We're bidding on a national postal operator's tender for humanoid robots that move sacks and parcels in its sorting halls. For the hips, knees and waist I need one compact rotary joint actuator, with its motor, gearing, angle sensing and drive electronics in one body and a hollow centre for the next joint's cables. Plan on 1,000 joints a year.

It has to give 40 N m continuously at 100 rpm and 150 N m for moments, and reach 200 rpm unloaded, from the robot's 48 V battery. It carries 40 kg on its output, on the axis, whichever way the axis points. Keep it within 110 mm across, 80 mm long and 1.8 kg. The robot's aluminium link has eight evenly spaced M4 clearance holes on a 92 mm circle, and takes heat away; the next link has six on a 58 mm circle. An 8 mm cable bundle goes through the middle. The robot talks EtherCAT or CAN FD. It must know the output angle the moment it's switched on, with no more than 20 arcminutes of lost motion. Staff must be able to push a dead robot's limb aside, so it doesn't need to hold position without power.

The halls are dry and indoors, but grease mustn't reach the parcels or the cables. The tender also wants repair in regional workshops: hand tools, and electronics and worn output parts changed from stock, without parts that only fit as matched sets.

**Design reasoning**

Heights are in mm from the underside of the rear cover.

**1. What the joint must survive**
- Peak torque is 150 N m and continuous torque 40 N m.
- The payload is 40 × 9.81 = 392 N. With the axis level it acts at the output face, 69.5 − 57.8 = 11.7 mm from the bearing's middle, so it tilts the bearing with 4.6 N m. A load centred further out adds 39 N m for each 100 mm.
- The robot's eight M4 screws each see 150 / (8 × 0.046) = 408 N sideways at peak.
- The next link's six M4 screws each see 150 / (6 × 0.029) = 862 N. At a friction of 0.15 that takes 5.7 kN of clamping force a screw, so they must be class 12.9.

**2. A ratio that can still be pushed by hand**
- A strain-wave gear at 50:1 would need 10,000 rpm from the motor, and a person pushing the limb would feel 5.5 times the rotor inertia that they feel at 21.4:1.
- One planetary stage with three planets ends near 15:1, where the planets touch.
- I use two stages with fixed rings: (1 + 106/32) × (1 + 91/23) = 21.4.
- At 90% efficiency the motor must give 40 / (21.4 × 0.9) = 2.08 N m continuously and 7.8 N m at peak. The bought frameless kit gives 2.1 and 8.

**3. The first stage goes inside the rotor**
- The input stage is 12.6 mm long over its carrier. Stacked in front of the motor, it would make the joint about 82 mm long, over the 80 allowed.
- It therefore hangs in a steel cup inside the magnet ring, whose bore is 58.
- The cup also holds both rotor bearings. It is one piece, because only 1.5 mm lies between the tooth roots and its outside, too little for a joint.

**4. Teeth and pins at 150 N m**
- An output pin carries 150 / (3 × 0.0228) = 2.19 kN, and each tooth mesh half of that, 1.10 kN.
- Contact stress on the output sun is 475 × √(1097 / (10 × 18.4) × 1.68) ≈ 1,500 MPa. Suns and planets are therefore case-hardened 16MnCr5.
- The ring's hollow flanks see about half of that, so output ring gear and cup are 42CrMo4, heat-treated before cutting. No quench then distorts these thin rings.
- Both carriers hold their pins at both ends. On one cheek alone, an output pin would bend with 2.19 kN × 5.3 mm and tip its planet.
- The middle carrier has no bearing. It centres itself in its planets and floats 0.6 mm between two bronze washers.

**5. One bearing for the output**
- A crossed-roller bearing, 70 × 86 × 8, takes radial, axial and tilting load.
- A deep-groove bearing on the same shaft, 70 × 90, would run into the robot's M4 holes, which reach in to a diameter of 87.7.
- Each ring has 0.2 mm of room for a shim, which is peeled to 0.23 so that the screws clamp the ring.

**6. A way through for the cables**
- A tube with a bore of 9.5 runs through both suns. It turns with the output, so cables don't rub on the fast rotor.
- Its size is limited by the input sun, which has only 1.3 mm of steel between tooth root and its 12.2 bore.

**7. Two angles read from one board**
- A motor encoder alone can't tell which of its 21 turns the output is in. Both rotor and output therefore carry an absolute two-track magnet disc.
- The sensors sit on opposite faces of the drive board, each 0.4 mm from its disc.
- The output disc's hub screws against the end of the tube, so a stop sets that gap.

**8. Heat and current**
- At 0.093 N m per ampere, the motor's 2.1 N m takes 23 A a phase. For its 8 N m peak I allow 88 A.
- The winding loses about 25 W at the continuous rating (estimate). The stator is shrunk into the finned housing with 0.1 mm of interference, and its heat leaves through the robot's link.
- At peak the loss grows to 25 × (88/23)² ≈ 370 W, so peak torque is for moments only.
- The MOSFETs press through a soft pad onto a boss in the cover.
- Three 4 mm pins on the motor's plug meet sockets on the drive board, so no loose phase cables need routing. Supply and CAN FD share one socket; EtherCAT has two.

**9. Keeping grease in**
- A lip seal runs on the output ring's 76 mm diameter, and an O-ring closes the gap round the tube.
- The cup's floor and sealed bearings separate the gears from the motor.
- The connector bay is open, which a dry hall allows.

**10. How the pieces are made at 1,000 a year**
- Housing, front ring, rear plate and cover are 6061-T6, turned and milled. Their bearing, stator and pilot seats need cutting in any case.
- Output ring, centre disc, output carrier and both carrier plates are 7075-T6. Posts and lugs are milled from turned bands.
- Planets and suns are hobbed. Each sun's teeth run on, cut down at the tips, as the spline that drives it.
- The cup's teeth need run-out at both ends, so it is relieved to 54.6 there.
- Pins are 100Cr6, hardened and ground, because the needles run on them directly.
- The output stage's reamed holes lie within 0.01 mm, so the errors of two pieces add up to 0.02 at worst. The planet pins' ends have that much play in the plate. The dowels have 0.03 in the piece that goes on over them, since they may be about 0.01 over size. Plates and output rings should therefore fit any carrier. Holes within 0.02 could add up to 0.04, and more play instead would add to the lost motion and let the planets tip.

**Building it**
1. Warm the housing, insert the stator and close the rear with the plate and its eight screws.
2. Bond the flanged bearing into the cup and let it cure. Build the rotor into the cup and fit the retaining ring and encoder disc.
3. Guide the rotor in from the front on a mandrel. Bond in cup and four keys, and slide a waxed master ring over the keys until the compound has cured. Then put the output ring gear in its place.
4. Lower in the greased input stage.
5. Build the output stage with its bearing and output ring, and lower it into mesh.
6. Fit the outer shim, front ring and seal.
7. Pass the tube through from the front, fasten its disc, and press in its rear bearing.
8. Plug on the boards, screw on the output encoder and close the cover. Calibrate and run in.

**Opening it**
1. Take off the cover and unscrew the output encoder. The boards then come off, once their four screws are out.
2. Undo the centre disc's four screws and push the tube out forwards.
3. Undo the front ring's eight screws. The output stage lifts out, then the input stage and the output ring gear.

**Check against the brief**

| Need | Verdict |
|---|---|
| 110 × 80 mm | Met: 100 × 69.5 |
| 1.8 kg | To be tested: nominally 1.4 kg, but the pieces add up to about 1.6 |
| 40 N m at 100 rpm | To be tested: 1% in hand at 90% efficiency, and only on a metal link |
| 150 N m peak | To be tested: 154 N m at 90% efficiency, and only at low speed, since the supply socket bears 30 A |
| 200 rpm unloaded | To be tested: no margin at 48 V, and less on a low battery. The drive must therefore be designed to weaken the motor's field near top speed, which takes extra current; the speed this gives on a low battery has to be measured |
| 40 kg on the axis | To be tested: 392 N and 4.6 N m on the crossed rollers with the load at the output face, more if it is centred further out |
| Both bolt circles | Fit met: eight M4 on 92, six M4 on 58. Grip of the six at 150 N m to be tested, with class 12.9 screws |
| 8 mm bundle | Met: 9.5 at the narrowest place |
| 48 V, EtherCAT, CAN FD | To be tested: one socket for supply and CAN FD, two for EtherCAT, but the boards' circuits are still to be designed |
| Angle at switch-on | To be tested: the output's disc has 32 and 31 pole pairs, so no angle reads the same twice in a turn, but the circuit that reads it is still to be designed |
| 20 arcminutes | Missed as drawn: the teeth give 0.07/22.8 + 0.05/(17.25 × 4.96) rad = 12.6, the drive dowels add up to 0.03/30 rad = 3.4 and the ring gear's keys to 0.03/40.8 × 91/114 rad = 2.0. That makes 18.0, which leaves room for only about 0.01 mm of play at the planets' needle bearings. The model draws 0.03 there, which brings it to 23.7. Pins and planet bores need a closer fit, or the teeth less backlash |
| Pushed by hand | To be tested: low ratio and no brake, but the torque that turns a dead joint has to be measured |
| Grease kept in | To be tested: warm and with the axis each way up, at the seal, the O-ring and the joints of front ring and output ring, which have no gasket |
| 1,000 a year | Not shown: machine times and the suppliers' deliveries have yet to be worked out |
| Workshop repair | Partly missed: boards, seals, carrier plates and output planets change from stock, and the pressed-in output sun with its whole input stage, but an output ring gear from stock has yet to be tried in any housing, a new output bearing, output ring, output carrier or front ring needs its shim peeled to fit, and the joint has to be calibrated whenever its output encoder has been off, as it must be for any change of board. For that it still lacks a pinned zero position from which the drive calibrates itself. Each workshop gets a depth gauge and spare shims; does the buyer accept peeling a shim as workshop repair? |

The trade-offs I accept:
- Motor and cup are shrunk or bonded in, so they go back to the factory. A worn output ring gear would have to go with them if it were bonded, so it slides over four keys instead. These stay bonded to housing and cup, so that no grease creeps past them into the motor. The gear's grooves have 0.03 mm of play. The 0.1 that compound fills in housing and cup would cost 0.1/40.8 × 91/114 rad = 6.7 arcminutes here, and take the lost motion past 20 even without play at the needle bearings. For any gear from stock to fit any housing, its grooves and the master ring's must each lie within 0.01: their errors then add up to 0.02, and a key may be about 0.01 over size. Whether they do fit is to be tested.
- Tooth flanks are not ground, so noise and life need a test.
- Torque is estimated from current, since there is no torque sensor.
- Braking energy goes to the robot's battery. If the supply is cut, the drive shorts the winding at 60 V.

The model below doesn't have the pinned zero position yet, nor does it hold the ring gear's grooves to 0.01. Still to be worked out is a gauge that holds the output to the housing at one angle only: the two bolt circles would let it on every 15°, and the front ring can turn by 0.4/46.5 rad = 30 arcminutes on its screws. The joint can't be released before both are settled, ring gears from stock have been tried in several housings, the speed on a low battery is measured, the boards' circuits are designed, the lost motion is brought within 20 arcminutes and the buyer has answered on the shims.

design.py (build123d, millimetres) builds the pieces and their assembly, and ends with product, the parts list, where each made piece names the folder of its shop programs. Its other words: bodies: what moves as one, the first standing still; joins: how the copies of a body hold; joints: a tree, each at 0 in the pose drawn; flexible: thin and springy; couples: gears, screws, belts and cables; cables: drawn only; order: each copy with the way it comes from, and how far; show: about six seconds of the product at work; planet: wheels on a carrier; part_of: the larger machine; yearly: how many are made in a year; spec: the ratings, loads, sizes and flows of such a product; drives: what moves each axis; tools: tool points with their payload; tolerances: datums, sizes and fits that matter, by piece. Part 1 of 2:

FILE: design.py
"""Hollow-shaft joint actuator: 48 V frameless motor, two planetary stages (21.4 : 1), two absolute encoders, EtherCAT and CAN FD.

The pieces on the centre line share one origin, the middle of the cover's underside; those with several copies, and the boards, stand on their own z = 0.
"""

import math

from build123d import *


# ---------------------------------------------------------------- fits and edges
SLIP = 0.03  # a pilot's play, taken off the shaft
PILOT_PLAY = 0.04  # that of the large pilots in the housing, which are turned or ground to IT6
SLIDE = 0.02  # that of a bearing ring or spline which must slide
PRESS = 0.03  # the interference on the ground tips of the output sun's spline, and of a planet's pin in aluminium
SHRINK = 0.1  # that of the stator in the housing, which still grips it when 80 K hotter
SEAT_PRESS, JOURNAL_PRESS = 0.02, 0.01  # a ground pin in its reamed seat, and a bearing on its journal
DOWEL_PLAY = 0.03  # a dowel's play in the piece that goes on over it; the dowel is bought at size, so the hole has it
PIN_POSITION = 0.01  # of reamed holes: the errors of two pieces add up to no more than a planet pin's play in its plate
BOND = 0.04  # the gap that retaining compound fills
LOOSE = 0.2  # the play between milled faces that locate nothing
SEAL_LIP, SEAL_PRESS = 0.4, 0.15  # how much a lip is smaller than its shaft, and its seal larger than its seat
EDGE = 0.2  # a broken edge
LEAD = 0.4  # a lead-in
CLEAR = {2: 2.2, 2.5: 2.7, 3: 3.4, 4: 4.3}  # clearance holes by thread
PITCH = {2: 0.4, 2.5: 0.45, 3: 0.5, 4: 0.7}

# ---------------------------------------------------------------- housing and front ring
FLANGE_D = 100
NECK_D = 91  # also the floor of the notches
Z_REAR = 12.5  # rear flange face
Z_FRONT = 65  # front flange face
Z_SEAM = Z_FRONT - 6
Z_NECK = Z_FRONT - 13.5
Z_CONE, Z_BAND = 45.5, 43  # the shoulder under the neck
Z_WAIST, WAIST_H, WAIST_D = 31.5, 16, 94
FINS, FIN_PITCH = 3, 4
FIN_R = FIN_PITCH / 4
NOTCHES, NOTCH_W, NOTCH_R, REAR_NOTCH_H = 8, 13.5, 1, 8
MOUNT_CIRCLE, MOUNT_ANGLE, MOUNT_THREAD = 92, 30, 5.6  # M4 for the host's link
RIM_CIRCLE, RIM_ANGLE, RIM_THREAD = 93, 15, 5.9  # M3
HEAD_BORE, HEAD_DEPTH = 6, 3.1  # the seat of an M3 cap screw
SINK_D = {2.5: 5.7, 3: 6.8}  # the countersinks of ISO 10642 screws
SINK_DEPTH = 0.04  # their heads lie so far under the face
TAB_W, TAB_T, TAB_ANGLE, TAB_TIP_D, TAB_ROOT_R, TAB_TIP_R = 9.5, 3.5, 22.5, 99.6, 2, 1
TAB_THREAD = 5.5  # M3
MOUTH_D, PLATE_D = 86.6, 86.3  # the rear plate's rim in the housing
GEAR_BORE, Z_LEDGE, LEDGE_D, LEDGE_T = 82, 39, 80, 1
WINDING_ROOM_D = 83
KEYS, KEY_ANGLE, KEY_D, KEY_L, KEY_CIRCLE = 4, 22.5, 3, 14, 81.6  # round keys between housing and ring gear
KEY_GROOVE_D = KEY_D + 0.1  # in housing and cup; retaining compound takes up the play
KEY_SLIDE_D = KEY_D + DOWEL_PLAY  # in the ring gear, which slides over the keys

# ---------------------------------------------------------------- output
OUTPUT_D, Z_OUTPUT = 76, 66
LUGS, LUG_ANGLE, LUG_SPAN, LUG_H, LUG_IN_D, LUG_OUT_D, LUG_R, LUG_EDGE = 6, 45, 18, 3.5, 51, 65, 0.8, 0.3
LUG_CIRCLE = 58  # M4 for the next link
OUTPUT_CIRCLE, OUTPUT_ANGLE = 62, 15
DISC_D, DISC_SCREWS, DISC_CIRCLE, DISC_ANGLE = 42, 4, 33, 45
BORE_D = 9.5
SEAL_D = 82
CROSS_BEARING = (70, 86, 8)  # RA7008: bore, outside, width
Z_CROSS = 53.8
CROSS_SHIM_T, NIP = 0.2, 0.03  # the room for a shim on each of its rings; the shim is peeled to be NIP thicker, so that the screws clamp the ring
INNER_SHIM, OUTER_SHIM = (70.1, 75), (81, 85.9)  # bore, outside
Z_CLAMP = Z_CROSS + CROSS_BEARING[2] + CROSS_SHIM_T
Z_CARRIER_TOP, CARRIER_THREAD = 59.5, 5.4  # its M3 holes are blind, and keep the grease in
Z_RING_GEAR_TOP = Z_CROSS - 0.1  # the bearing stands on the housing alone
CARRIER_RIM_D = 74
DRIVE_DOWEL, DRIVE_DOWEL_L, DRIVE_DOWEL_CIRCLE, DRIVE_DOWEL_DEPTH = 4, 8, 60, 4.5
POST_ANGLE, POST_IN_D, POST_OUT_D, PLANET_ROOM_D = 60, 39, 58, 30
POST_CIRCLE, POST_SCREW_SPREAD, POST_THREAD = 49, 13, 6
POST_DOWEL, POST_DOWEL_L, POST_DOWEL_DEPTH = 3, 8, 5.5
CARRIER_PLATE_D, CARRIER_PLATE_BORE, CARRIER_PLATE_T = 58, 24, 3
TUBE_D, TUBE_NECK_D, Z_TUBE_END, Z_TUBE_TOP = 12, 11.4, 1, 65
Z_TUBE_NECK = (13.5, 53.5)  # where the suns run round it
TUBE_PITCH, Z_TUBE_THREAD, TUBE_PILOT_D = 0.5, (4.2, 8.5), 11.3  # M12 x 0.5 and a pilot for the output encoder's hub
TUBE_HOLE = 12.4
O_RING_CORD, O_RING_SEAT_D, O_RING_SEAT_H = 1, 13.6, 1.3  # between tube and carrier, squeezed by a fifth

# ---------------------------------------------------------------- gearing
PRESSURE_ANGLE, PLANETS = 20, 3
IN_MODULE, IN_SUN, IN_PLANET, IN_RING, IN_FACE, IN_THIN = 0.5, 32, 37, 106, 7, 0.025  # THIN: each wheel's half of the backlash
OUT_MODULE, OUT_SUN, OUT_PLANET, OUT_RING, OUT_FACE, OUT_THIN = 0.8, 23, 34, 91, 10, 0.035
RING_ADDENDUM = 0.8  # modules: short enough to clear the planets' root fillets
IN_ORBIT = IN_MODULE * (IN_SUN + IN_PLANET)
OUT_ORBIT = OUT_MODULE * (OUT_SUN + OUT_PLANET)
IN_RATIO = 1 + IN_RING / IN_SUN
OUT_RATIO = 1 + OUT_RING / OUT_SUN
SHIM_T, SIDE_ROOM = 0.2, 0.3  # a thrust washer, and the room for it beside a planet
Z_OUT_PLANET, Z_IN_PLANET = 40.7, 26.5
Z_CARRIER = Z_OUT_PLANET + OUT_FACE + SIDE_ROOM
Z_POST = Z_OUT_PLANET - SIDE_ROOM
Z_CARRIER_PLATE = Z_POST - CARRIER_PLATE_T
OUT_PIN_D, OUT_PIN_END_D, OUT_PIN_SEAT_L, OUT_CAGE_D, OUT_SHIM_D = 8, 7, 7, 11, 14
IN_PIN_D, IN_PIN_END_D, IN_CAGE_D, IN_SHIM_D = 7, 6, 9, 13
PIN_PLAY = 0.1  # a pin's shoulders are so much closer than its carrier's cheeks, which clamp on the posts
PIN_BAND = 0.03  # plus or minus between the shoulders: that room never closes, and never takes a thrust washer's edge
MIDDLE_D, MIDDLE_T, MIDDLE_POST_IN_D, MIDDLE_POST_OUT_D, MIDDLE_ROOM_D = 45, 3, 29, 42, 20.5
MIDDLE_PLATE_D, MIDDLE_PLATE_BORE, MIDDLE_PLATE_T = 44, 24, 2
MIDDLE_SCREW_CIRCLE, MIDDLE_SCREW_SPREAD, MIDDLE_THREAD = 35, 11, 4.6  # M2.5
Z_MIDDLE = Z_IN_PLANET + IN_FACE + SIDE_ROOM
Z_MIDDLE_POST = Z_IN_PLANET - SIDE_ROOM
Z_MIDDLE_PLATE = Z_MIDDLE_POST - MIDDLE_PLATE_T
SUN_BORE, SUN_WASHER = 12.2, (12.4, 14.2, 1)  # bore, outside, thickness; each washer is bonded in a recess
SUN_WASHER_PROUD, SUN_RELIEF_D, SUN_FLOAT = 0.2, 21, 0.3  # FLOAT: the play at each of the two washers
Z_SUN_WASHERS = (Z_MIDDLE - SUN_WASHER_PROUD, Z_CARRIER)
Z_IN_SUN_TOP, Z_OUT_SUN_TOP = (z - SUN_FLOAT for z in Z_SUN_WASHERS)
OUT_SPLINE_D, IN_SPLINE_D = 19.2, 16.4  # the suns' teeth, cut down, are their splines
OUT_SPLINE_BORE, IN_SPLINE_BORE = 17.4, 15.4  # the splines centre on their tips
IN_SPLINE_THIN = IN_THIN - SLIDE  # for the hub's broach: the input sun slides in and is bonded, so that the thin journal round it keeps its size
Z_IN_SPLINE = (20.2, 25.2)
RING_RECESS_D = 79
CUP_D, CUP_RELIEF_D, CUP_STEP_D, CUP_MOUTH_D, CUP_BOSS_D = 57.2, 54.6, 61.6, 59.2, 31  # RELIEF: the run-out above and below its teeth
Z_CUP_TOP, Z_CUP_STEP, Z_CUP_FLOOR, Z_CUP_BOSS = 40.3, (35.9, 36.9), (22.4, 23.6), 12.4

# ---------------------------------------------------------------- motor
STATOR_D, STATOR_BORE, STACK, Z_STACK = 86, 66.8, 19, 16.5
SLOTS, TOOTH_W, SLOT_MOUTH, SLOT_IN_D, SLOT_OUT_D = 24, 4.2, 2.4, 68.2, 81.6
COIL_W, COIL_END, COIL_IN_D, COIL_OUT_D = 8.6, 2.2, 68.4, 81
ROTOR_D, YOKE_D, ROTOR_BORE, POLES, MAGNET_SPAN = 66, 62, 58, 22, 14
MOTOR_ANGLE, PHASE_SPREAD = 177, 24  # the stator's key and the middle phase lie on this line
PHASE_ANGLES = [MOTOR_ANGLE + k * PHASE_SPREAD for k in (-1, 0, 1)]
STATOR_KEY_D, STATOR_KEY_CIRCLE, STATOR_KEY_PLAY = 6, 81.2, 0.1  # a round rib of the core, in a groove of the housing
PLUG_CIRCLE, PLUG_W, PLUG_SPAN, PLUG_ROOM = 54, 7, 63, 0.5  # the plug is moulded on the winding's leads
Z_PLUG, Z_PLUG_ARM, LEAD_SECTION = 12.9, (14, 16), (5, 1)
CONTACT_D, Z_CONTACT, MOTOR_SOCKET = 4, 8.3, (6.5, 5)  # a phase's pin; its socket's outside and height
NTC_ANGLE, NTC_PITCH, NTC_PIN_D, NTC_SOCKET = MOTOR_ANGLE + PHASE_SPREAD / 2, 1.27, 0.5, (2.9, 1.8, 4.4)
ROTOR_BEARING, BEARING_FLANGE = (20, 27, 4), (28.5, 0.8)  # 6704 at the rear, F6704 in front
Z_REAR_BEARING, Z_FRONT_BEARING = 12.3, Z_CUP_FLOOR[1] - ROTOR_BEARING[2]
Z_BETWEEN = Z_REAR_BEARING + ROTOR_BEARING[2]  # spacer and wave spring stand here
INNER_SHOULDER_D, WAVE_SPRING = 22.2, (24.7, 26.7)
CLIP, CLIP_GAP, CLIP_GROOVE_W = (19.2, 22, 0.5), 12, 0.6  # the retaining ring: bore, outside, thickness; the angle between its ends
BELL_D, BELL_BORE, Z_BELL_FLOOR = 35, 32.4, 11.8  # the hub reaches round the cup's boss
Z_WEB, WEB_T, RIM_IN_D, RIM_D, Z_RIM = 17.5, 1.5, 55, 59, 21
WEB_HOLES, WEB_HOLE_D, WEB_HOLE_CIRCLE = 10, 8, 45
TUBE_BEARING, Z_TUBE_BEARING, SHAFT_BORE = (TUBE_D, 18, 4), 9, 16.6  # 6701, sealed: it also keeps the grease in

# ---------------------------------------------------------------- rear plate and cover
COVER_D = 71
Z_COVER, COVER_ROOM_D, RABBET_D, COVER_FLOOR, COVER_HOLE = 8.5, 67, 69, 1.5, 17
Z_CEILING, Z_PLATE_FLOOR, PLATE_HOLE = 12, 13.8, 36
COVER_CIRCLE, COVER_ANGLES, COVER_HEAD_BORE, COVER_HEAD_DEPTH = 63.5, (28, 135, 242), 5, 1.7  # M2.5
LIGHT_ANGLE, LIGHT_W, LIGHT_H, Z_LIGHT = 225, 5.5, 1.2, 1.4  # the slot for the status light
LIGHT_DEPTH = 4
COVER_BOSS_D, BOARD_BOSS_D, BOSS_BLEND, COVER_THREAD, BOARD_THREAD = 7.5, 5, 1.6, 5, 5
POWER_ANGLE, POWER_BAY_W, POWER_FRONT, BAY_R = -45, 19, 36.4, 2.2
POWER_SOCKET = (12, 14, 5.3)  # XT30 (2+2): long, wide, high
BUS_ANGLES, BUS_FRONT, BUS_BAY_END = (-21, -4), 34.2, 5
BUS_SOCKET = (4.1, 8.25, 4.25)  # JST GH, four poles

# ---------------------------------------------------------------- boards
Z_BOARD, BOARD_T, BOARD_D, BOARD_HOLE = 5.9, 1.6, 66, 15
Z_BOARD_TOP = Z_BOARD + BOARD_T
TONGUE_D, TONGUE_ANGLES = 70, (-58, 4)  # carries the sockets out into the bay
BOARD_CIRCLE, BOSS_ANGLES, SPACER_ANGLES = 60, (115, 222), (8.5, 261.5)
REST_CIRCLE, REST_ANGLES = 68, [MOTOR_ANGLE + side * PHASE_SPREAD / 2 for side in (-1, 1)]  # the rests back the board against the thermal pad
POWER_LEGS = ((25.8, -4.3, 1.8), (25.8, 0.7, 1.8), (25.4, 4.9, 0.8), (27.4, 4.9, 0.8), (31.8, -5.5, 1), (31.8, 5.5, 1))  # the XT30's holes: out, across, size
SPACER_D, SPACER_H = 4, 3
Z_BUS_BOARD, BUS_BOARD_T, BUS_BOARD_BORE, BUS_BOARD_ANGLES = Z_BOARD_TOP + SPACER_H, 1, 37, (-108, 18)
Z_PAD = Z_BUS_BOARD + BUS_BOARD_T
STACK_AT, STACK_PLUG = (21.8, -20), (3.6, 9.6, 2.2)  # radius, angle; radial, across, high
FET_ROWS, FET = (19.6, 26.9), (6, 5, 1)  # each half bridge lies on its phase's radius
PAD, PAD_T, PAD_SQUEEZE = (32.4, 61, 144, 213), 1.5, 0.4  # the thermal pad: bore, outside, angles; the MOSFETs sink into it
HEAT_BOSS_BORE, HEAT_BOSS_END = 32, PAD[3]  # it ends with the pad, clear of the link's capacitors
Z_HEAT_BOSS = Z_BOARD - FET[2] - PAD_T + PAD_SQUEEZE
CORNER_R = 1.6  # of pockets

# ---------------------------------------------------------------- encoders
# Each is a two-track nonius disc of 32 and 31 pole pairs. Their fields die out within a millimetre or two, and the board lies between them.
SENSOR, SENSOR_GAP, TARGET_T = (5, 5, 0.9), 0.4, 1.5
ROTOR_TARGET, OUTPUT_TARGET = (20, 34.5), (15, 30)  # bore, outside
POLE_PAIRS, ROTOR_POLE, OUTPUT_POLE = 32, 1.5, 1.28  # of the outer (master) track; the iC-MU150 and the iC-MU read poles of these widths
ROTOR_READ_R, OUTPUT_READ_R = (POLE_PAIRS * pole / math.pi for pole in (ROTOR_POLE, OUTPUT_POLE))  # the master tracks' radii
TRACK_SPACING = 3.6  # a chip has a line of Hall elements for each track, one on each side of its middle; the master line is at its pin 1 end, which points outward
ROTOR_SENSOR_AT = (ROTOR_READ_R - TRACK_SPACING / 2, 20)  # radius and angle of the chip's middle, on the board
OUTPUT_SENSOR_AT = (OUTPUT_READ_R - TRACK_SPACING / 2, 75)  # likewise, under the board
Z_ROTOR_TARGET = Z_BOARD_TOP + SENSOR[2] + SENSOR_GAP
Z_OUTPUT_TARGET = Z_BOARD - SENSOR[2] - SENSOR_GAP - TARGET_T
HUB_NOSE_D, HUB_FLATS, HUB_FLANGE_D, HUB_FLANGE_T, HUB_SLEEVE_D = 16, 14, 24, 1, 14  # the output encoder's hub
Z_HUB, Z_HUB_THREAD, Z_HUB_PILOT = (0.3, 7.5), 3.6, 2.8

UP = (Align.CENTER, Align.CENTER, Align.MIN)
DOWN = (Align.CENTER, Align.CENTER, Align.MAX)
FLIP = Rot(180, 0, 0)


# ================================================================ sketches
def polar(radius, angle):
    return radius * math.cos(math.radians(angle)), radius * math.sin(math.radians(angle))


def spaced(count, first=0):
    return [first + k * 360 / count for k in range(count)]


def on_circle(diameter, angles, z=0):
    """Places on a circle, each with its x pointing outward."""
    return [Location((*polar(diameter / 2, a), z), a) for a in angles]


POST_SCREW_ANGLES, MIDDLE_SCREW_ANGLES = ([a + side * spread for a in spaced(PLANETS, POST_ANGLE) for side in (-1, 1)] for spread in (POST_SCREW_SPREAD, MIDDLE_SCREW_SPREAD))


def half_section(*corners):
    """The section of a turned piece through corners (diameter, z) or (diameter, z, chamfer)."""
    with BuildSketch() as section:
        Polygon(*[(d / 2, z) for d, z, *_ in corners], align=None)
        for d, z, size in (c for c in corners if len(c) == 3):
            chamfer(section.vertices().sort_by_distance((d / 2, z, 0))[0], size)
    return section.sketch


def upright(section):
    return Plane.XZ * section


def ring_section(bore, outside, low, high, edge=EDGE):
    return half_section((bore, low, edge), (outside, low, edge), (outside, high, edge), (bore, high, edge))


def sector(bore, outside, start, end):
    with BuildSketch() as face:
        with BuildLine():
            inner = CenterArc((0, 0), bore / 2, start, end - start)
            outer = CenterArc((0, 0), outside / 2, start, end - start)
            Line(inner @ 0, outer @ 0)
            Line(inner @ 1, outer @ 1)
        make_face()
    return face.sketch


def at_radius(vertices, radius):
    return [v for v in vertices if abs(math.hypot(v.X, v.Y) - radius) < 1e-4]


def toothed(module, teeth, thin, root, foot, top, crest):
    """Involute teeth, one on +x: the flanks run from diameter foot to top, and arcs through root and crest join them."""
    alpha = math.radians(PRESSURE_ANGLE)
    base = module * teeth * math.cos(alpha)
    involute = lambda angle: math.tan(angle) - angle
    half = lambda d: math.degrees((math.pi * module / 2 - thin) / (module * teeth) + involute(alpha) - involute(math.acos(min(base / d, 1))))
    flank = (foot, (foot + top) / 2, top)
    rise, fall = [polar(d / 2, -half(d)) for d in flank], [polar(d / 2, half(d)) for d in flank]
    with BuildLine() as tooth:
        ThreePointArc(*rise)
        ThreePointArc(rise[-1], (crest / 2, 0), fall[-1])
        ThreePointArc(*fall[::-1])
        ThreePointArc(fall[0], polar(root / 2, 180 / teeth), polar(foot / 2, 360 / teeth - half(foot)))
    with BuildSketch() as face:
        make_face([edge.rotate(Axis.Z, a) for a in spaced(teeth) for edge in tooth.edges()])
    return face.sketch


def tip_d(module, teeth):
    return module * (teeth + 2)


def ring_bore(module, teeth):
    return module * (teeth - 2 * RING_ADDENDUM)


def tooth_gaps(module, teeth, thin):
    """What the hob takes from a blank."""
    top = tip_d(module, teeth) + module / 5
    with BuildSketch() as gaps:
        Circle(top / 2 + 1)
        add(toothed(module, teeth, thin, module * (teeth - 2.5), module * (teeth - 1.7), top, top), mode=Mode.SUBTRACT)
    return gaps.sketch


def ring_broach(module, teeth, thin):
    bore = ring_bore(module, teeth) - module / 5
    return toothed(module, teeth, -thin, bore, bore, module * (teeth + 2.1), module * (teeth + 2.5))


def spline_broach(module, teeth, thin, bore, outside):
    return toothed(module, teeth, thin, bore - module / 5, bore - module / 5, outside, outside)


def notch():
    """One notch of a flange, on +x."""
    with BuildSketch() as face:
        Rectangle(FLANGE_D / 2 + 5, NOTCH_W, align=(Align.MIN, Align.CENTER))
        Circle(NECK_D / 2, mode=Mode.SUBTRACT)
        fillet(at_radius(face.vertices(), NECK_D / 2), NOTCH_R)
    return face.sketch


def notches():
    with BuildSketch() as faces:
        with PolarLocations(0, NOTCHES):
            add(notch())
    return faces.sketch


def open_pockets(circle, angles, width):
    """Seats for screw heads, open to the outside."""
    with BuildSketch() as faces:
        with Locations(*on_circle(circle, angles)):
            SlotCenterPoint((width, 0), (0, 0), width)
    return faces.sketch


def tabbed(diameter, width, tip, root):
    """The rear plate's outline with its tabs."""
    with BuildSketch() as face:
        with PolarLocations(0, NOTCHES, TAB_ANGLE):
            Rectangle(tip, width, align=(Align.MIN, Align.CENTER))
        Circle(tip / 2, mode=Mode.INTERSECT)
        Circle(diameter / 2)
        fillet([v for v in at_radius(face.vertices(), diameter / 2) if abs(v.Y) > 1], root)
        fillet(at_radius(face.vertices(), tip / 2), TAB_TIP_R)
    return face.sketch


def plate_outline():
    return tabbed(PLATE_D, TAB_W - LOOSE, TAB_TIP_D, TAB_ROOT_R + 0.1)


def plate_seat():
    return tabbed(MOUTH_D, TAB_W, FLANGE_D + 10, TAB_ROOT_R + 0.3)


def lug():
    with BuildSketch() as face:
        add(sector(LUG_IN_D, LUG_OUT_D, -LUG_SPAN / 2, LUG_SPAN / 2))
        fillet(face.vertices(), LUG_R)
    return face.sketch


def posts(bore, outside, orbit, planet_room):
    with BuildSketch() as faces:
        Circle(outside / 2)
        Circle(bore / 2, mode=Mode.SUBTRACT)
        with PolarLocations(orbit / 2, PLANETS):
            Circle(planet_room / 2, mode=Mode.SUBTRACT)
    return faces.sketch


def room(diameter, bosses, blend=BOSS_BLEND):
    """A round room less the bosses (circle, angles, diameter) that stand out from its wall."""
    with BuildSketch() as face:
        Circle(diameter / 2)
        for circle, angles, size in bosses:
            with Locations(*on_circle(circle, angles)):
                Circle(size / 2, mode=Mode.SUBTRACT)
                if circle + size < diameter:
                    Rectangle(size, size, align=(Align.MIN, Align.CENTER), mode=Mode.SUBTRACT)
        fillet([v for v in at_radius(face.vertices(), diameter / 2) if abs(v.Y) > 1e-3], blend)
    return face.sketch


COVER_BOSSES = (COVER_CIRCLE, COVER_ANGLES, COVER_BOSS_D)
BOARD_BOSSES = (BOARD_CIRCLE, BOSS_ANGLES, BOARD_BOSS_D)
BOARD_RESTS = (REST_CIRCLE, REST_ANGLES, BOARD_BOSS_D)
SPACER_PADS = (BOARD_CIRCLE, SPACER_ANGLES, BOARD_BOSS_D)


def plug_outline(play=0):
    """The motor plug's boss; with play, its window in the rear plate."""
    half, width = PLUG_SPAN / 2 + math.degrees(2 * play / PLUG_CIRCLE), PLUG_W + 2 * play
    with BuildSketch() as face:
        add(sector(PLUG_CIRCLE - width, PLUG_CIRCLE + width, MOTOR_ANGLE - half, MOTOR_ANGLE + half))
        fillet(face.vertices(), CORNER_R + play)
    return face.sketch


def heat_boss():
    """Runs from one of the cover's screw bosses on under the bridge."""
    return sector(HEAT_BOSS_BORE, COVER_D, COVER_ANGLES[1], HEAT_BOSS_END)


def cover_room():
    return room(COVER_ROOM_D, [COVER_BOSSES])


def cover_floor():
    corners = (polar((COVER_CIRCLE - COVER_BOSS_D) / 2, COVER_ANGLES[1]), polar(COVER_ROOM_D / 2, HEAT_BOSS_END))
    with BuildSketch() as face:
        add(cover_room())
        add(heat_boss(), mode=Mode.SUBTRACT)
        fillet([face.vertices().sort_by_distance(at)[0] for at in corners], CORNER_R)
    return face.sketch


def power_bay():
    with BuildSketch() as face:
        with Locations(*on_circle(2 * (POWER_FRONT - POWER_SOCKET[0] - 1.5), [POWER_ANGLE])):
            RectangleRounded(COVER_D / 3, POWER_BAY_W, BAY_R, align=(Align.MIN, Align.CENTER))
    return face.sketch


def bus_bay():
    """Open through the floor, so that a finger reaches the plugs' latches."""
    with BuildSketch() as face:
        add(sector(COVER_ROOM_D - 10, COVER_D + 10, POWER_ANGLE, BUS_BAY_END))
        fillet(face.vertices(), BAY_R)
    return face.sketch


# ================================================================ the outside
def housing_section():
    low, high, mouth, seat = Z_WAIST - WAIST_H / 2, Z_WAIST + WAIST_H / 2, Z_REAR + TAB_T + EDGE, STATOR_D - SHRINK
    with BuildSketch() as section:
        add(half_section(
            (MOUTH_D, Z_REAR, LEAD), (FLANGE_D, Z_REAR, EDGE), (FLANGE_D, low), (WAIST_D, low + FIN_R), (WAIST_D, high - FIN_R), (FLANGE_D, high),
            (FLANGE_D, Z_BAND), (NECK_D, Z_CONE), (NECK_D, Z_NECK), (FLANGE_D, Z_NECK), (FLANGE_D, Z_SEAM, EDGE),
            (CROSS_BEARING[1], Z_SEAM, LEAD), (CROSS_BEARING[1], Z_CROSS), (GEAR_BORE, Z_CROSS, LEAD), (GEAR_BORE, Z_LEDGE), (LEDGE_D, Z_LEDGE),
            (LEDGE_D, Z_LEDGE - LEDGE_T), (WINDING_ROOM_D, Z_LEDGE - LEDGE_T), (WINDING_ROOM_D, Z_STACK + STACK), (seat, Z_STACK + STACK),
            (seat, mouth + (MOUTH_D - seat) / 2), (MOUTH_D, mouth)))
        with Locations((WAIST_D / 2, Z_WAIST)):
            with GridLocations(0, FIN_PITCH, 1, FINS):
                Circle(FIN_R)
            with GridLocations(0, FIN_PITCH, 1, FINS + 1):
                Circle(FIN_R, mode=Mode.SUBTRACT)
    return section.sketch


def make_housing():
    with BuildPart() as housing:
        revolve(upright(housing_section()), Axis.Z)
        extrude(Plane.XY.offset(Z_REAR) * notches(), REAR_NOTCH_H, mode=Mode.SUBTRACT)
        extrude(Plane.XY.offset(Z_REAR) * plate_seat(), TAB_T, mode=Mode.SUBTRACT)
        extrude(Plane.XY.offset(Z_NECK) * notches(), Z_SEAM - Z_NECK, mode=Mode.SUBTRACT)
        with Locations(*on_circle(MOUNT_CIRCLE, spaced(NOTCHES, MOUNT_ANGLE), Z_SEAM)):
            Cylinder(4 / 2, MOUNT_THREAD, align=DOWN, mode=Mode.SUBTRACT)
            Cylinder((4 - PITCH[4]) / 2, MOUNT_THREAD + 1.5 * PITCH[4], align=DOWN, mode=Mode.SUBTRACT)
        with Locations(*on_circle(RIM_CIRCLE, spaced(NOTCHES, RIM_ANGLE), Z_SEAM)):
            Cylinder(3 / 2, RIM_THREAD, align=DOWN, mode=Mode.SUBTRACT)
            Cylinder((3 - PITCH[3]) / 2, RIM_THREAD + 1.5 * PITCH[3], align=DOWN, mode=Mode.SUBTRACT)
        with Locations(*on_circle(MOUNT_CIRCLE, spaced(NOTCHES, TAB_ANGLE), Z_REAR + TAB_T)):
            Cylinder(3 / 2, TAB_THREAD, align=UP, mode=Mode.SUBTRACT)
            Cylinder((3 - PITCH[3]) / 2, TAB_THREAD + 1.5 * PITCH[3], align=UP, mode=Mode.SUBTRACT)
        with Locations(*on_circle(KEY_CIRCLE, spaced(KEYS, KEY_ANGLE), Z_LEDGE)):
            Cylinder(KEY_GROOVE_D / 2, Z_CROSS - Z_LEDGE, align=UP, mode=Mode.SUBTRACT)
        with Locations(*on_circle(STATOR_KEY_CIRCLE, [MOTOR_ANGLE], Z_REAR)):
            Cylinder(STATOR_KEY_D / 2, Z_STACK + STACK - Z_REAR, align=UP, mode=Mode.SUBTRACT)
    return housing.part


def front_ring_section():
    return half_section((CROSS_BEARING[1], Z_SEAM, LEAD), (FLANGE_D, Z_SEAM, EDGE), (FLANGE_D, Z_FRONT, EDGE), (SEAL_D, Z_FRONT, EDGE), (SEAL_D, Z_CLAMP), (CROSS_BEARING[1], Z_CLAMP))


def make_front_ring():
    with BuildPart() as ring:
        revolve(upright(front_ring_section()), Axis.Z)
        extrude(Plane.XY.offset(Z_SEAM) * notches(), Z_FRONT - Z_SEAM, mode=Mode.SUBTRACT)
        extrude(Plane.XY.offset(Z_FRONT) * open_pockets(RIM_CIRCLE, spaced(NOTCHES, RIM_ANGLE), HEAD_BORE), -HEAD_DEPTH, mode=Mode.SUBTRACT)
        with Locations(*on_circle(RIM_CIRCLE, spaced(NOTCHES, RIM_ANGLE), Z_FRONT)):
            Hole(CLEAR[3] / 2)
        with Locations(*on_circle(MOUNT_CIRCLE, spaced(NOTCHES, MOUNT_ANGLE), Z_FRONT)):
            Hole(CLEAR[4] / 2)
    return ring.part


def output_ring_section(band=0):
    """band: the height of the ring that the lugs are milled from."""
    spigot = CROSS_BEARING[0] - SLIP
    lugs = [(LUG_OUT_D + 1, Z_OUTPUT), (LUG_OUT_D + 1, Z_OUTPUT + band), (LUG_IN_D - 1, Z_OUTPUT + band), (LUG_IN_D - 1, Z_OUTPUT)] if band else []
    return half_section((DISC_D, Z_CARRIER_TOP, EDGE), (spigot, Z_CARRIER_TOP, LEAD), (spigot, Z_CLAMP), (OUTPUT_D, Z_CLAMP, EDGE), (OUTPUT_D, Z_OUTPUT, LEAD), *lugs, (DISC_D, Z_OUTPUT, EDGE))


def make_output_ring():
    with BuildPart() as ring:
        revolve(upright(output_ring_section()), Axis.Z)
        with BuildSketch(Plane.XY.offset(Z_OUTPUT)):
            with PolarLocations(0, LUGS, LUG_ANGLE):
                add(lug())
        extrude(amount=LUG_H)
        chamfer(ring.edges().group_by(Axis.Z)[-1], LUG_EDGE)
        with Locations(*on_circle(LUG_CIRCLE, spaced(LUGS, LUG_ANGLE), Z_OUTPUT + LUG_H)):
            Hole(4 / 2)
        with Locations(*on_circle(OUTPUT_CIRCLE, spaced(LUGS, OUTPUT_ANGLE), Z_OUTPUT)):
            CounterBoreHole(CLEAR[3] / 2, HEAD_BORE / 2, HEAD_DEPTH)
        with Locations(*on_circle(DRIVE_DOWEL_CIRCLE, spaced(PLANETS, POST_ANGLE), Z_CARRIER_TOP)):
            Cylinder((DRIVE_DOWEL + DOWEL_PLAY) / 2, DRIVE_DOWEL_DEPTH, align=UP, mode=Mode.SUBTRACT)
    return ring.part


def centre_disc_section():
    seat, outside = TUBE_D - SLIDE + BOND, DISC_D - 2 * SLIP
    return half_section((seat, Z_CARRIER_TOP, EDGE), (outside, Z_CARRIER_TOP, LEAD), (outside, Z_OUTPUT, EDGE), (BORE_D, Z_OUTPUT, EDGE), (BORE_D, Z_TUBE_TOP), (seat, Z_TUBE_TOP))


def make_centre_disc():
    with BuildPart() as disc:
        revolve(upright(centre_disc_section()), Axis.Z)
        with Locations(*on_circle(DISC_CIRCLE, spaced(DISC_SCREWS, DISC_ANGLE), Z_OUTPUT)):
            CounterBoreHole(CLEAR[3] / 2, HEAD_BORE / 2, HEAD_DEPTH)
    return disc.part


def cable_tube_section():
    """From the rear: pilot and thread of the encoder's hub, the bearing's seat, the neck."""
    (low, high), outside, seat, pilot, thread = Z_TUBE_NECK, TUBE_D - SLIDE, TUBE_D + JOURNAL_PRESS, TUBE_PILOT_D - SLIP, Z_TUBE_THREAD[0]
    return half_section(
        (BORE_D, Z_TUBE_END, EDGE), (pilot, Z_TUBE_END, 0.3), (pilot, thread - LEAD), (outside, thread), (outside, Z_TUBE_BEARING - LEAD), (seat, Z_TUBE_BEARING),
        (seat, low), (TUBE_NECK_D, low + 1), (TUBE_NECK_D, high - 1), (outside, high), (outside, Z_TUBE_TOP, LEAD), (BORE_D, Z_TUBE_TOP))


def make_cable_tube():
    with BuildPart() as tube:
        revolve(upright(cable_tube_section()), Axis.Z)
    return tube.part


def rear_plate_section():
    top = Z_REAR + TAB_T
    return half_section(
        (PLATE_HOLE, Z_BOARD_TOP), (RABBET_D - SLIP, Z_BOARD_TOP, EDGE), (RABBET_D - SLIP, Z_COVER), (COVER_D, Z_COVER), (COVER_D, Z_REAR), (FLANGE_D, Z_REAR), (FLANGE_D, top),
        (WINDING_ROOM_D, top, EDGE), (WINDING_ROOM_D, Z_PLATE_FLOOR), (PLATE_HOLE, Z_PLATE_FLOOR, LEAD))


def plate_room():
    return room(COVER_ROOM_D, [COVER_BOSSES, BOARD_BOSSES, BOARD_RESTS])


def plate_ceiling():
    return room(COVER_ROOM_D, [COVER_BOSSES, BOARD_BOSSES, BOARD_RESTS, SPACER_PADS])


def make_rear_plate():
    with BuildPart() as plate:
        revolve(upright(rear_plate_section()), Axis.Z)
        extrude(plate_outline(), Z_FRONT, mode=Mode.INTERSECT)
        extrude(plug_outline(PLUG_ROOM), Z_PLATE_FLOOR, mode=Mode.SUBTRACT)
        extrude(plate_room(), Z_PAD, mode=Mode.SUBTRACT)
        extrude(plate_ceiling(), Z_CEILING, mode=Mode.SUBTRACT)
        with Locations(*[place * FLIP for place in on_circle(MOUNT_CIRCLE, spaced(NOTCHES, TAB_ANGLE), Z_REAR)]):
            CounterSinkHole(CLEAR[3] / 2, SINK_D[3] / 2, TAB_T + 1, 90)
        for circle, angles, size, depth in ((COVER_CIRCLE, COVER_ANGLES, 2.5, COVER_THREAD), (BOARD_CIRCLE, BOSS_ANGLES, 2, BOARD_THREAD)):
            with Locations(*on_circle(circle, angles, Z_BOARD_TOP)):
                Cylinder(size / 2, depth, align=UP, mode=Mode.SUBTRACT)
                Cylinder((size - PITCH[size]) / 2, depth + 1.5 * PITCH[size], align=UP, mode=Mode.SUBTRACT)
        with Locations(*on_circle(BOARD_CIRCLE, SPACER_ANGLES, Z_PAD)):
            Hole(2 / 2)
    return plate.part


def rear_cover_section():
    bore = COVER_ROOM_D - 12
    return half_section(
        (COVER_HOLE, 0, EDGE), (COVER_D, 0, EDGE), (COVER_D, Z_COVER), (RABBET_D, Z_COVER, EDGE), (RABBET_D, Z_BOARD_TOP), (bore, Z_BOARD_TOP), (bore, Z_HEAT_BOSS),
        (HEAT_BOSS_BORE, Z_HEAT_BOSS), (HEAT_BOSS_BORE, COVER_FLOOR), (COVER_HOLE, COVER_FLOOR, EDGE))


def make_rear_cover():
    with BuildPart() as cover:
        revolve(upright(rear_cover_section()), Axis.Z)
        extrude(Plane.XY.offset(Z_HEAT_BOSS) * cover_room(), Z_BOARD_TOP - Z_HEAT_BOSS, mode=Mode.SUBTRACT)
        extrude(Plane.XY.offset(COVER_FLOOR) * cover_floor(), Z_HEAT_BOSS - COVER_FLOOR, mode=Mode.SUBTRACT)
        extrude(power_bay(), Z_COVER, mode=Mode.SUBTRACT)
        extrude(bus_bay(), Z_COVER, mode=Mode.SUBTRACT)
        with Locations(*[place * FLIP for place in on_circle(COVER_CIRCLE, COVER_ANGLES)]):
            CounterBoreHole(CLEAR[2.5] / 2, COVER_HEAD_BORE / 2, COVER_HEAD_DEPTH)
        with BuildSketch(Plane(Rot(0, 0, LIGHT_ANGLE) * Plane.YZ.offset(COVER_D / 2).location)):
            with Locations((0, Z_LIGHT)):
                SlotOverall(LIGHT_W, LIGHT_H)
        extrude(amount=-LIGHT_DEPTH, mode=Mode.SUBTRACT)
    return cover.part


# ================================================================ the output stage
def output_carrier_section(post=0):
    """post: the height of the ring that the posts are milled from."""
    band = [(POST_IN_D, Z_CARRIER), (POST_IN_D, Z_CARRIER - post), (POST_OUT_D, Z_CARRIER - post), (POST_OUT_D, Z_CARRIER)] if post else []
    floor, recess, relief, washer = Z_CARRIER_TOP - O_RING_SEAT_H, Z_CARRIER + SUN_WASHER[2], Z_CARRIER + SUN_WASHER_PROUD, SUN_WASHER[1] + BOND
    return half_section(
        (TUBE_HOLE, recess), (washer, recess), (washer, relief), (SUN_RELIEF_D, relief), (SUN_RELIEF_D, Z_CARRIER),
        *band, (CARRIER_RIM_D, Z_CARRIER), (CARRIER_RIM_D, Z_CROSS), (CROSS_BEARING[0], Z_CROSS), (CROSS_BEARING[0], Z_CARRIER_TOP, LEAD),
        (O_RING_SEAT_D, Z_CARRIER_TOP, EDGE), (O_RING_SEAT_D, floor), (TUBE_HOLE, floor))


def make_output_carrier():
    with BuildPart() as carrier:
        revolve(upright(output_carrier_section()), Axis.Z)
        extrude(Plane.XY.offset(Z_POST) * posts(POST_IN_D, POST_OUT_D, OUT_ORBIT, PLANET_ROOM_D), Z_CARRIER - Z_POST)
        with Locations(*on_circle(OUT_ORBIT, spaced(PLANETS), Z_CARRIER)):
            Hole(OUT_PIN_END_D / 2)
        with Locations(*on_circle(OUTPUT_CIRCLE, spaced(LUGS, OUTPUT_ANGLE), Z_CARRIER_TOP), *on_circle(DISC_CIRCLE, spaced(DISC_SCREWS, DISC_ANGLE), Z_CARRIER_TOP)):
            Cylinder(3 / 2, CARRIER_THREAD, align=DOWN, mode=Mode.SUBTRACT)
            Cylinder((3 - PITCH[3]) / 2, CARRIER_THREAD + 1.5 * PITCH[3], align=DOWN, mode=Mode.SUBTRACT)
        with Locations(*on_circle(DRIVE_DOWEL_CIRCLE, spaced(PLANETS, POST_ANGLE), Z_CARRIER_TOP)):
            Cylinder((DRIVE_DOWEL - SEAT_PRESS) / 2, DRIVE_DOWEL_DEPTH, align=DOWN, mode=Mode.SUBTRACT)
        with Locations(*on_circle(POST_CIRCLE, spaced(PLANETS, POST_ANGLE), Z_POST)):
            Cylinder((POST_DOWEL - SEAT_PRESS) / 2, POST_DOWEL_DEPTH, align=UP, mode=Mode.SUBTRACT)
        with Locations(*on_circle(POST_CIRCLE, POST_SCREW_ANGLES, Z_POST)):
            Cylinder(3 / 2, POST_THREAD, align=UP, mode=Mode.SUBTRACT)
            Cylinder((3 - PITCH[3]) / 2, POST_THREAD + 1.5 * PITCH[3], align=UP, mode=Mode.SUBTRACT)
    return carrier.part


def carrier_plate_section():
    return ring_section(CARRIER_PLATE_BORE, CARRIER_PLATE_D, Z_CARRIER_PLATE, Z_POST)


def make_carrier_plate():
    with BuildPart() as plate:
        revolve(upright(carrier_plate_section()), Axis.Z)
        with Locations(*on_circle(OUT_ORBIT, spaced(PLANETS), Z_POST)):
            Hole(OUT_PIN_END_D / 2)
        with Locations(*on_circle(POST_CIRCLE, spaced(PLANETS, POST_ANGLE), Z_POST)):
            Hole((POST_DOWEL + DOWEL_PLAY) / 2)
        with Locations(*[place * FLIP for place in on_circle(POST_CIRCLE, POST_SCREW_ANGLES, Z_CARRIER_PLATE)]):
            CounterSinkHole(CLEAR[3] / 2, SINK_D[3] / 2, CARRIER_PLATE_T + 1, 90)
    return plate.part


def pin_section(journal, end, press, face, seat_l, plate_t):
    """A planet's pin, shut in between its carrier's cheeks by its two shoulders; the one that stops on the carrier is z = 0."""
    seat, spigot, low = end + press, end - SLIDE, PIN_PLAY - face - 2 * SIDE_ROOM
    foot = low - plate_t + EDGE
    return half_section((0, foot), (spigot, foot, 0.3), (spigot, low), (journal, low), (journal, 0), (seat, 0), (seat, seat_l, 0.3), (0, seat_l))


def output_pin_section():
    return pin_section(OUT_PIN_D, OUT_PIN_END_D, PRESS, OUT_FACE, OUT_PIN_SEAT_L, CARRIER_PLATE_T)


def make_output_pin():
    with BuildPart() as pin:
        revolve(upright(output_pin_section()), Axis.Z)
    return pin.part


def output_ring_gear_section():
    bore, outside, top = ring_bore(OUT_MODULE, OUT_RING), GEAR_BORE - PILOT_PLAY, Z_OUT_PLANET + OUT_FACE
    return half_section((bore, Z_CUP_TOP), (outside, Z_CUP_TOP, LEAD), (outside, Z_RING_GEAR_TOP, EDGE), (RING_RECESS_D, Z_RING_GEAR_TOP), (RING_RECESS_D, top), (bore, top))


def output_ring_broach():
    """Turned half a tooth, to meet planets with an even number of teeth."""
    return Rot(0, 0, 180 / OUT_RING) * ring_broach(OUT_MODULE, OUT_RING, OUT_THIN)


def make_output_ring_gear():
    with BuildPart() as gear:
        revolve(upright(output_ring_gear_section()), Axis.Z)
        extrude(output_ring_broach(), Z_FRONT, mode=Mode.SUBTRACT)
        with Locations(*on_circle(KEY_CIRCLE, spaced(KEYS, KEY_ANGLE), Z_CROSS)):
            Hole(KEY_SLIDE_D / 2)
    return gear.part


def output_planet_section():
    return ring_section(OUT_CAGE_D, tip_d(OUT_MODULE, OUT_PLANET), 0, OUT_FACE, LEAD)


def make_output_planet():
    with BuildPart() as gear:
        revolve(upright(output_planet_section()), Axis.Z)
        extrude(tooth_gaps(OUT_MODULE, OUT_PLANET, OUT_THIN), OUT_FACE, mode=Mode.SUBTRACT)
    return gear.part


def output_sun_section():
    tip, bore, spline = tip_d(OUT_MODULE, OUT_SUN), SUN_BORE, OUT_SPLINE_D + PRESS
    low, top, washer, recess = Z_MIDDLE, Z_OUT_SUN_TOP, SUN_WASHER[1] + BOND, Z_SUN_WASHERS[0] + SUN_WASHER[2]
    return half_section(
        (bore, recess), (washer, recess), (washer, low, EDGE), (spline, low, LEAD), (spline, Z_MIDDLE + MIDDLE_T), (tip, Z_MIDDLE + MIDDLE_T), (tip, top, LEAD), (bore, top, EDGE))


def make_output_sun():
    with BuildPart() as gear:
        revolve(upright(output_sun_section()), Axis.Z)
        extrude(tooth_gaps(OUT_MODULE, OUT_SUN, OUT_THIN), Z_FRONT, mode=Mode.SUBTRACT)
    return gear.part


# ================================================================ the input stage
def middle_carrier_section(post=0):
    """post: the height of the ring that the posts are milled from."""
    band = [(MIDDLE_POST_IN_D, Z_MIDDLE), (MIDDLE_POST_IN_D, Z_MIDDLE - post), (MIDDLE_POST_OUT_D, Z_MIDDLE - post), (MIDDLE_POST_OUT_D, Z_MIDDLE)] if post else []
    top = Z_MIDDLE + MIDDLE_T
    return half_section((OUT_SPLINE_BORE, Z_MIDDLE, EDGE), *band, (MIDDLE_D, Z_MIDDLE, EDGE), (MIDDLE_D, top, EDGE), (OUT_SPLINE_BORE, top, EDGE))


def make_middle_carrier():
    with BuildPart() as carrier:
        revolve(upright(middle_carrier_section()), Axis.Z)
        extrude(Plane.XY.offset(Z_MIDDLE_POST) * posts(MIDDLE_POST_IN_D, MIDDLE_POST_OUT_D, IN_ORBIT, MIDDLE_ROOM_D), Z_MIDDLE - Z_MIDDLE_POST)
        extrude(spline_broach(OUT_MODULE, OUT_SUN, OUT_THIN, OUT_SPLINE_BORE, OUT_SPLINE_D), Z_FRONT, mode=Mode.SUBTRACT)
        with Locations(*on_circle(IN_ORBIT, spaced(PLANETS), Z_MIDDLE)):
            Hole(IN_PIN_END_D / 2)
        with Locations(*on_circle(MIDDLE_SCREW_CIRCLE, MIDDLE_SCREW_ANGLES, Z_MIDDLE_POST)):
            Cylinder(2.5 / 2, MIDDLE_THREAD, align=UP, mode=Mode.SUBTRACT)
            Cylinder((2.5 - PITCH[2.5]) / 2, MIDDLE_THREAD + 1.5 * PITCH[2.5], align=UP, mode=Mode.SUBTRACT)
    return carrier.part


def middle_plate_section():
    return ring_section(MIDDLE_PLATE_BORE, MIDDLE_PLATE_D, Z_MIDDLE_PLATE, Z_MIDDLE_POST)


def make_middle_plate():
    with BuildPart() as plate:
        revolve(upright(middle_plate_section()), Axis.Z)
        with Locations(*on_circle(IN_ORBIT, spaced(PLANETS), Z_MIDDLE_POST)):
            Hole(IN_PIN_END_D / 2)
        with Locations(*[place * FLIP for place in on_circle(MIDDLE_SCREW_CIRCLE, MIDDLE_SCREW_ANGLES, Z_MIDDLE_PLATE)]):
            CounterSinkHole(CLEAR[2.5] / 2, SINK_D[2.5] / 2, MIDDLE_PLATE_T + 1, 90)
    return plate.part


def input_pin_section():
    return pin_section(IN_PIN_D, IN_PIN_END_D, SEAT_PRESS, IN_FACE, MIDDLE_T - 0.1, MIDDLE_PLATE_T)


def make_input_pin():
    with BuildPart() as pin:
        revolve(upright(input_pin_section()), Axis.Z)
    return pin.part


def input_planet_section():
    return ring_section(IN_CAGE_D, tip_d(IN_MODULE, IN_PLANET), 0, IN_FACE)


def make_input_planet():
    with BuildPart() as gear:
        revolve(upright(input_planet_section()), Axis.Z)
        extrude(tooth_gaps(IN_MODULE, IN_PLANET, IN_THIN), IN_FACE, mode=Mode.SUBTRACT)
    return gear.part


def input_sun_section():
    tip, spline, (low, shoulder), top = tip_d(IN_MODULE, IN_SUN), IN_SPLINE_D - SLIDE, Z_IN_SPLINE, Z_IN_SUN_TOP
    return half_section((SUN_BORE, low, EDGE), (spline, low, EDGE), (spline, shoulder), (tip, shoulder), (tip, top, EDGE), (SUN_BORE, top, EDGE))


def make_input_sun():
    with BuildPart() as gear:
        revolve(upright(input_sun_section()), Axis.Z)
        extrude(tooth_gaps(IN_MODULE, IN_SUN, IN_THIN), Z_FRONT, mode=Mode.SUBTRACT)
    return gear.part

def gear_cup_section():
    """The input stage's ring gear and the seat of both rotor bearings, in one piece. The flanged one is bonded in; the rear one slides."""
    (under, floor), (step, ledge), pilot, bore = Z_CUP_FLOOR, Z_CUP_STEP, GEAR_BORE - PILOT_PLAY, ring_bore(IN_MODULE, IN_RING)
    seat, recess, flange = ROTOR_BEARING[1] + SLIDE, BEARING_FLANGE[0] + LOOSE, floor - BEARING_FLANGE[1]
    return half_section(
        (seat, Z_CUP_BOSS, LEAD), (CUP_BOSS_D, Z_CUP_BOSS, EDGE), (CUP_BOSS_D, under), (CUP_D, under, LEAD), (CUP_D, step), (CUP_STEP_D, step, EDGE),
        (CUP_STEP_D, Z_LEDGE), (pilot, Z_LEDGE, 0.3), (pilot, Z_CUP_TOP, EDGE), (CUP_MOUTH_D, Z_CUP_TOP, EDGE), (CUP_MOUTH_D, ledge), (CUP_RELIEF_D, ledge, EDGE),
        (CUP_RELIEF_D, Z_MIDDLE), (bore, Z_MIDDLE, EDGE), (bore, Z_MIDDLE_POST), (CUP_RELIEF_D, Z_MIDDLE_POST), (CUP_RELIEF_D, floor),
        (recess, floor), (recess, flange), (seat, flange, EDGE))


def make_gear_cup():
    with BuildPart() as cup:
        revolve(upright(gear_cup_section()), Axis.Z)
        extrude(Plane.XY.offset(Z_CUP_FLOOR[1]) * ring_broach(IN_MODULE, IN_RING, IN_THIN), Z_CUP_TOP, mode=Mode.SUBTRACT)
        with Locations(*on_circle(KEY_CIRCLE, spaced(KEYS, KEY_ANGLE), Z_CUP_TOP)):
            Hole(KEY_GROOVE_D / 2)
    return cup.part


# ================================================================ rotor and encoder hubs
def rotor_hub_section():
    """A bell: its nose carries the encoder's disc and the tube's bearing, its journal runs in the cup, its rim carries the magnets."""
    journal, seat, web, top, groove = ROTOR_BEARING[0] + JOURNAL_PRESS, RIM_D - BOND, Z_WEB + WEB_T, Z_IN_SPLINE[1], Z_FRONT_BEARING + ROTOR_BEARING[2]
    nose, back, bore, stop = ROTOR_TARGET[0] - BOND, Z_ROTOR_TARGET + TARGET_T, TUBE_BEARING[1] - JOURNAL_PRESS, Z_TUBE_BEARING + TUBE_BEARING[2]
    return half_section(
        (bore, Z_TUBE_BEARING, 0.3), (nose, Z_TUBE_BEARING, EDGE), (nose, back), (BELL_D, back, EDGE), (BELL_D, Z_WEB), (seat, Z_WEB), (seat, Z_RIM, LEAD), (RIM_IN_D, Z_RIM), (RIM_IN_D, web),
        (BELL_BORE, web), (BELL_BORE, Z_BELL_FLOOR), (INNER_SHOULDER_D, Z_BELL_FLOOR), (INNER_SHOULDER_D, Z_REAR_BEARING), (journal, Z_REAR_BEARING),
        (journal, groove), (CLIP[0], groove), (CLIP[0], groove + CLIP_GROOVE_W), (journal, groove + CLIP_GROOVE_W), (journal, top, 0.3),
        (IN_SPLINE_BORE, top, EDGE), (IN_SPLINE_BORE, Z_IN_SPLINE[0]), (SHAFT_BORE, Z_IN_SPLINE[0]), (SHAFT_BORE, stop), (bore, stop))


def make_rotor_hub():
    with BuildPart() as hub:
        revolve(upright(rotor_hub_section()), Axis.Z)
        extrude(spline_broach(IN_MODULE, IN_SUN, IN_SPLINE_THIN, IN_SPLINE_BORE, IN_SPLINE_D), Z_FRONT, mode=Mode.SUBTRACT)
        with Locations(*on_circle(WEB_HOLE_CIRCLE, spaced(WEB_HOLES), Z_WEB)):
            Hole(WEB_HOLE_D / 2)
    return hub.part


def bearing_spacer_section():
    return ring_section(ROTOR_BEARING[0] + 0.1, INNER_SHOULDER_D, Z_BETWEEN, Z_FRONT_BEARING, 0.1)


def make_bearing_spacer():
    with BuildPart() as spacer:
        revolve(upright(bearing_spacer_section()), Axis.Z)
    return spacer.part


def output_encoder_hub_section(tapped=True):
    """It screws on until its lip meets the tube's end, which sets the sensor's gap."""
    (low, top), pilot, core, face = Z_HUB, OUTPUT_TARGET[0] - BOND, TUBE_D - TUBE_PITCH, Z_OUTPUT_TARGET + TARGET_T
    under, mouth = Z_OUTPUT_TARGET - HUB_FLANGE_T, [(TUBE_D, top), (TUBE_D, Z_HUB_THREAD), (core, Z_HUB_THREAD)] if tapped else [(core, top, EDGE)]
    return half_section(
        (BORE_D, low, EDGE), (HUB_NOSE_D, low, EDGE), (HUB_NOSE_D, under), (HUB_FLANGE_D, under, EDGE), (HUB_FLANGE_D, Z_OUTPUT_TARGET), (pilot, Z_OUTPUT_TARGET), (pilot, face, EDGE),
        (HUB_SLEEVE_D, face), (HUB_SLEEVE_D, top, EDGE), *mouth, (core, Z_HUB_PILOT), (TUBE_PILOT_D, Z_HUB_PILOT - EDGE), (TUBE_PILOT_D, Z_TUBE_END), (BORE_D, Z_TUBE_END))


def make_output_encoder_hub():
    with BuildPart() as hub:
        revolve(upright(output_encoder_hub_section()), Axis.Z)
        with PolarLocations(HUB_FLATS / 2, 2):
            Box(HUB_NOSE_D, HUB_NOSE_D, Z_OUTPUT_TARGET - HUB_FLANGE_T, align=(Align.MIN, Align.CENTER, Align.MIN), mode=Mode.SUBTRACT)
    return hub.part


# ================================================================ boards
def drive_board_outline():
    with BuildSketch() as face:
        Circle(BOARD_D / 2)
        add(sector(BOARD_D - 2, TONGUE_D, *TONGUE_ANGLES))
        with Locations(*on_circle(COVER_CIRCLE, COVER_ANGLES)):
            Circle(COVER_BOSS_D / 2 + 0.5, mode=Mode.SUBTRACT)
        fillet([v for v in at_radius(face.vertices(), BOARD_D / 2) if abs(v.Y) > 1e-3], 1)
        Circle(BOARD_HOLE / 2, mode=Mode.SUBTRACT)
    return face.sketch


def make_drive_board():
    with BuildPart() as board:
        extrude(drive_board_outline(), BOARD_T)
        with Locations(*on_circle(BOARD_CIRCLE, BOSS_ANGLES + SPACER_ANGLES)):
            Hole(CLEAR[2] / 2)
        for out, across, size in POWER_LEGS:
            with Locations(Rot(0, 0, POWER_ANGLE) * Pos(out, across)):
                Hole(size / 2)
    return board.part


def bus_board_outline():
    with BuildSketch() as face:
        add(sector(BUS_BOARD_BORE, BOARD_D, *BUS_BOARD_ANGLES))
        fillet(face.vertices(), 2)
    return face.sketch


def make_ethercat_board():
    with BuildPart() as board:
        extrude(bus_board_outline(), BUS_BOARD_T)
        with Locations(*on_circle(BOARD_CIRCLE, SPACER_ANGLES)):
            Hole(CLEAR[2] / 2)
    return board.part


# ================================================================ bought pieces
def make_stator_core():
    with BuildPart() as core:
        with BuildSketch() as lamination:
            Circle(SLOT_OUT_D / 2)
            Circle(SLOT_IN_D / 2, mode=Mode.SUBTRACT)
            with PolarLocations(0, SLOTS):
                Rectangle(STATOR_D, TOOTH_W, align=(Align.MIN, Align.CENTER), mode=Mode.SUBTRACT)
            with PolarLocations(SLOT_IN_D / 2, SLOTS, 180 / SLOTS):
                Rectangle(4, SLOT_MOUTH)
        revolve(upright(ring_section(STATOR_BORE, STATOR_D, 0, STACK, 0.3)), Axis.Z)
        with Locations(*on_circle(STATOR_KEY_CIRCLE, [MOTOR_ANGLE])):
            Cylinder((STATOR_KEY_D - STATOR_KEY_PLAY) / 2, STACK, align=UP)
        extrude(lamination.sketch, STACK, mode=Mode.SUBTRACT)
    return core.part


def make_stator_winding():
    with BuildPart() as coil:
        with BuildSketch(Plane.YZ.offset(COIL_IN_D / 2)):
            with Locations((0, STACK / 2)):
                RectangleRounded(COIL_W, STACK + 2 * COIL_END, COIL_END)
                Rectangle(TOOTH_W, STACK, mode=Mode.SUBTRACT)
        extrude(amount=(COIL_OUT_D - COIL_IN_D) / 2)
    with BuildPart() as winding:
        with PolarLocations(0, SLOTS):
            add(coil.part)
        revolve(upright(ring_section(SLOT_IN_D, COIL_OUT_D - 2, 0.2 - COIL_END, 1.4 - COIL_END)), Axis.Z)  # the links between the coils
    return winding.part


def make_magnet_ring():
    """The step in its yoke stops on the rim of the hub."""
    step = Z_RIM - Z_STACK
    with BuildPart() as rotor:
        revolve(upright(half_section((RIM_D, 0, 0.3), (YOKE_D, 0), (YOKE_D, STACK), (ROTOR_BORE, STACK), (ROTOR_BORE, step), (RIM_D, step))), Axis.Z)
        with BuildSketch():
            with PolarLocations(0, POLES):
                add(sector(YOKE_D - 1, ROTOR_D, -MAGNET_SPAN / 2, MAGNET_SPAN / 2))
        extrude(amount=STACK)
    return rotor.part
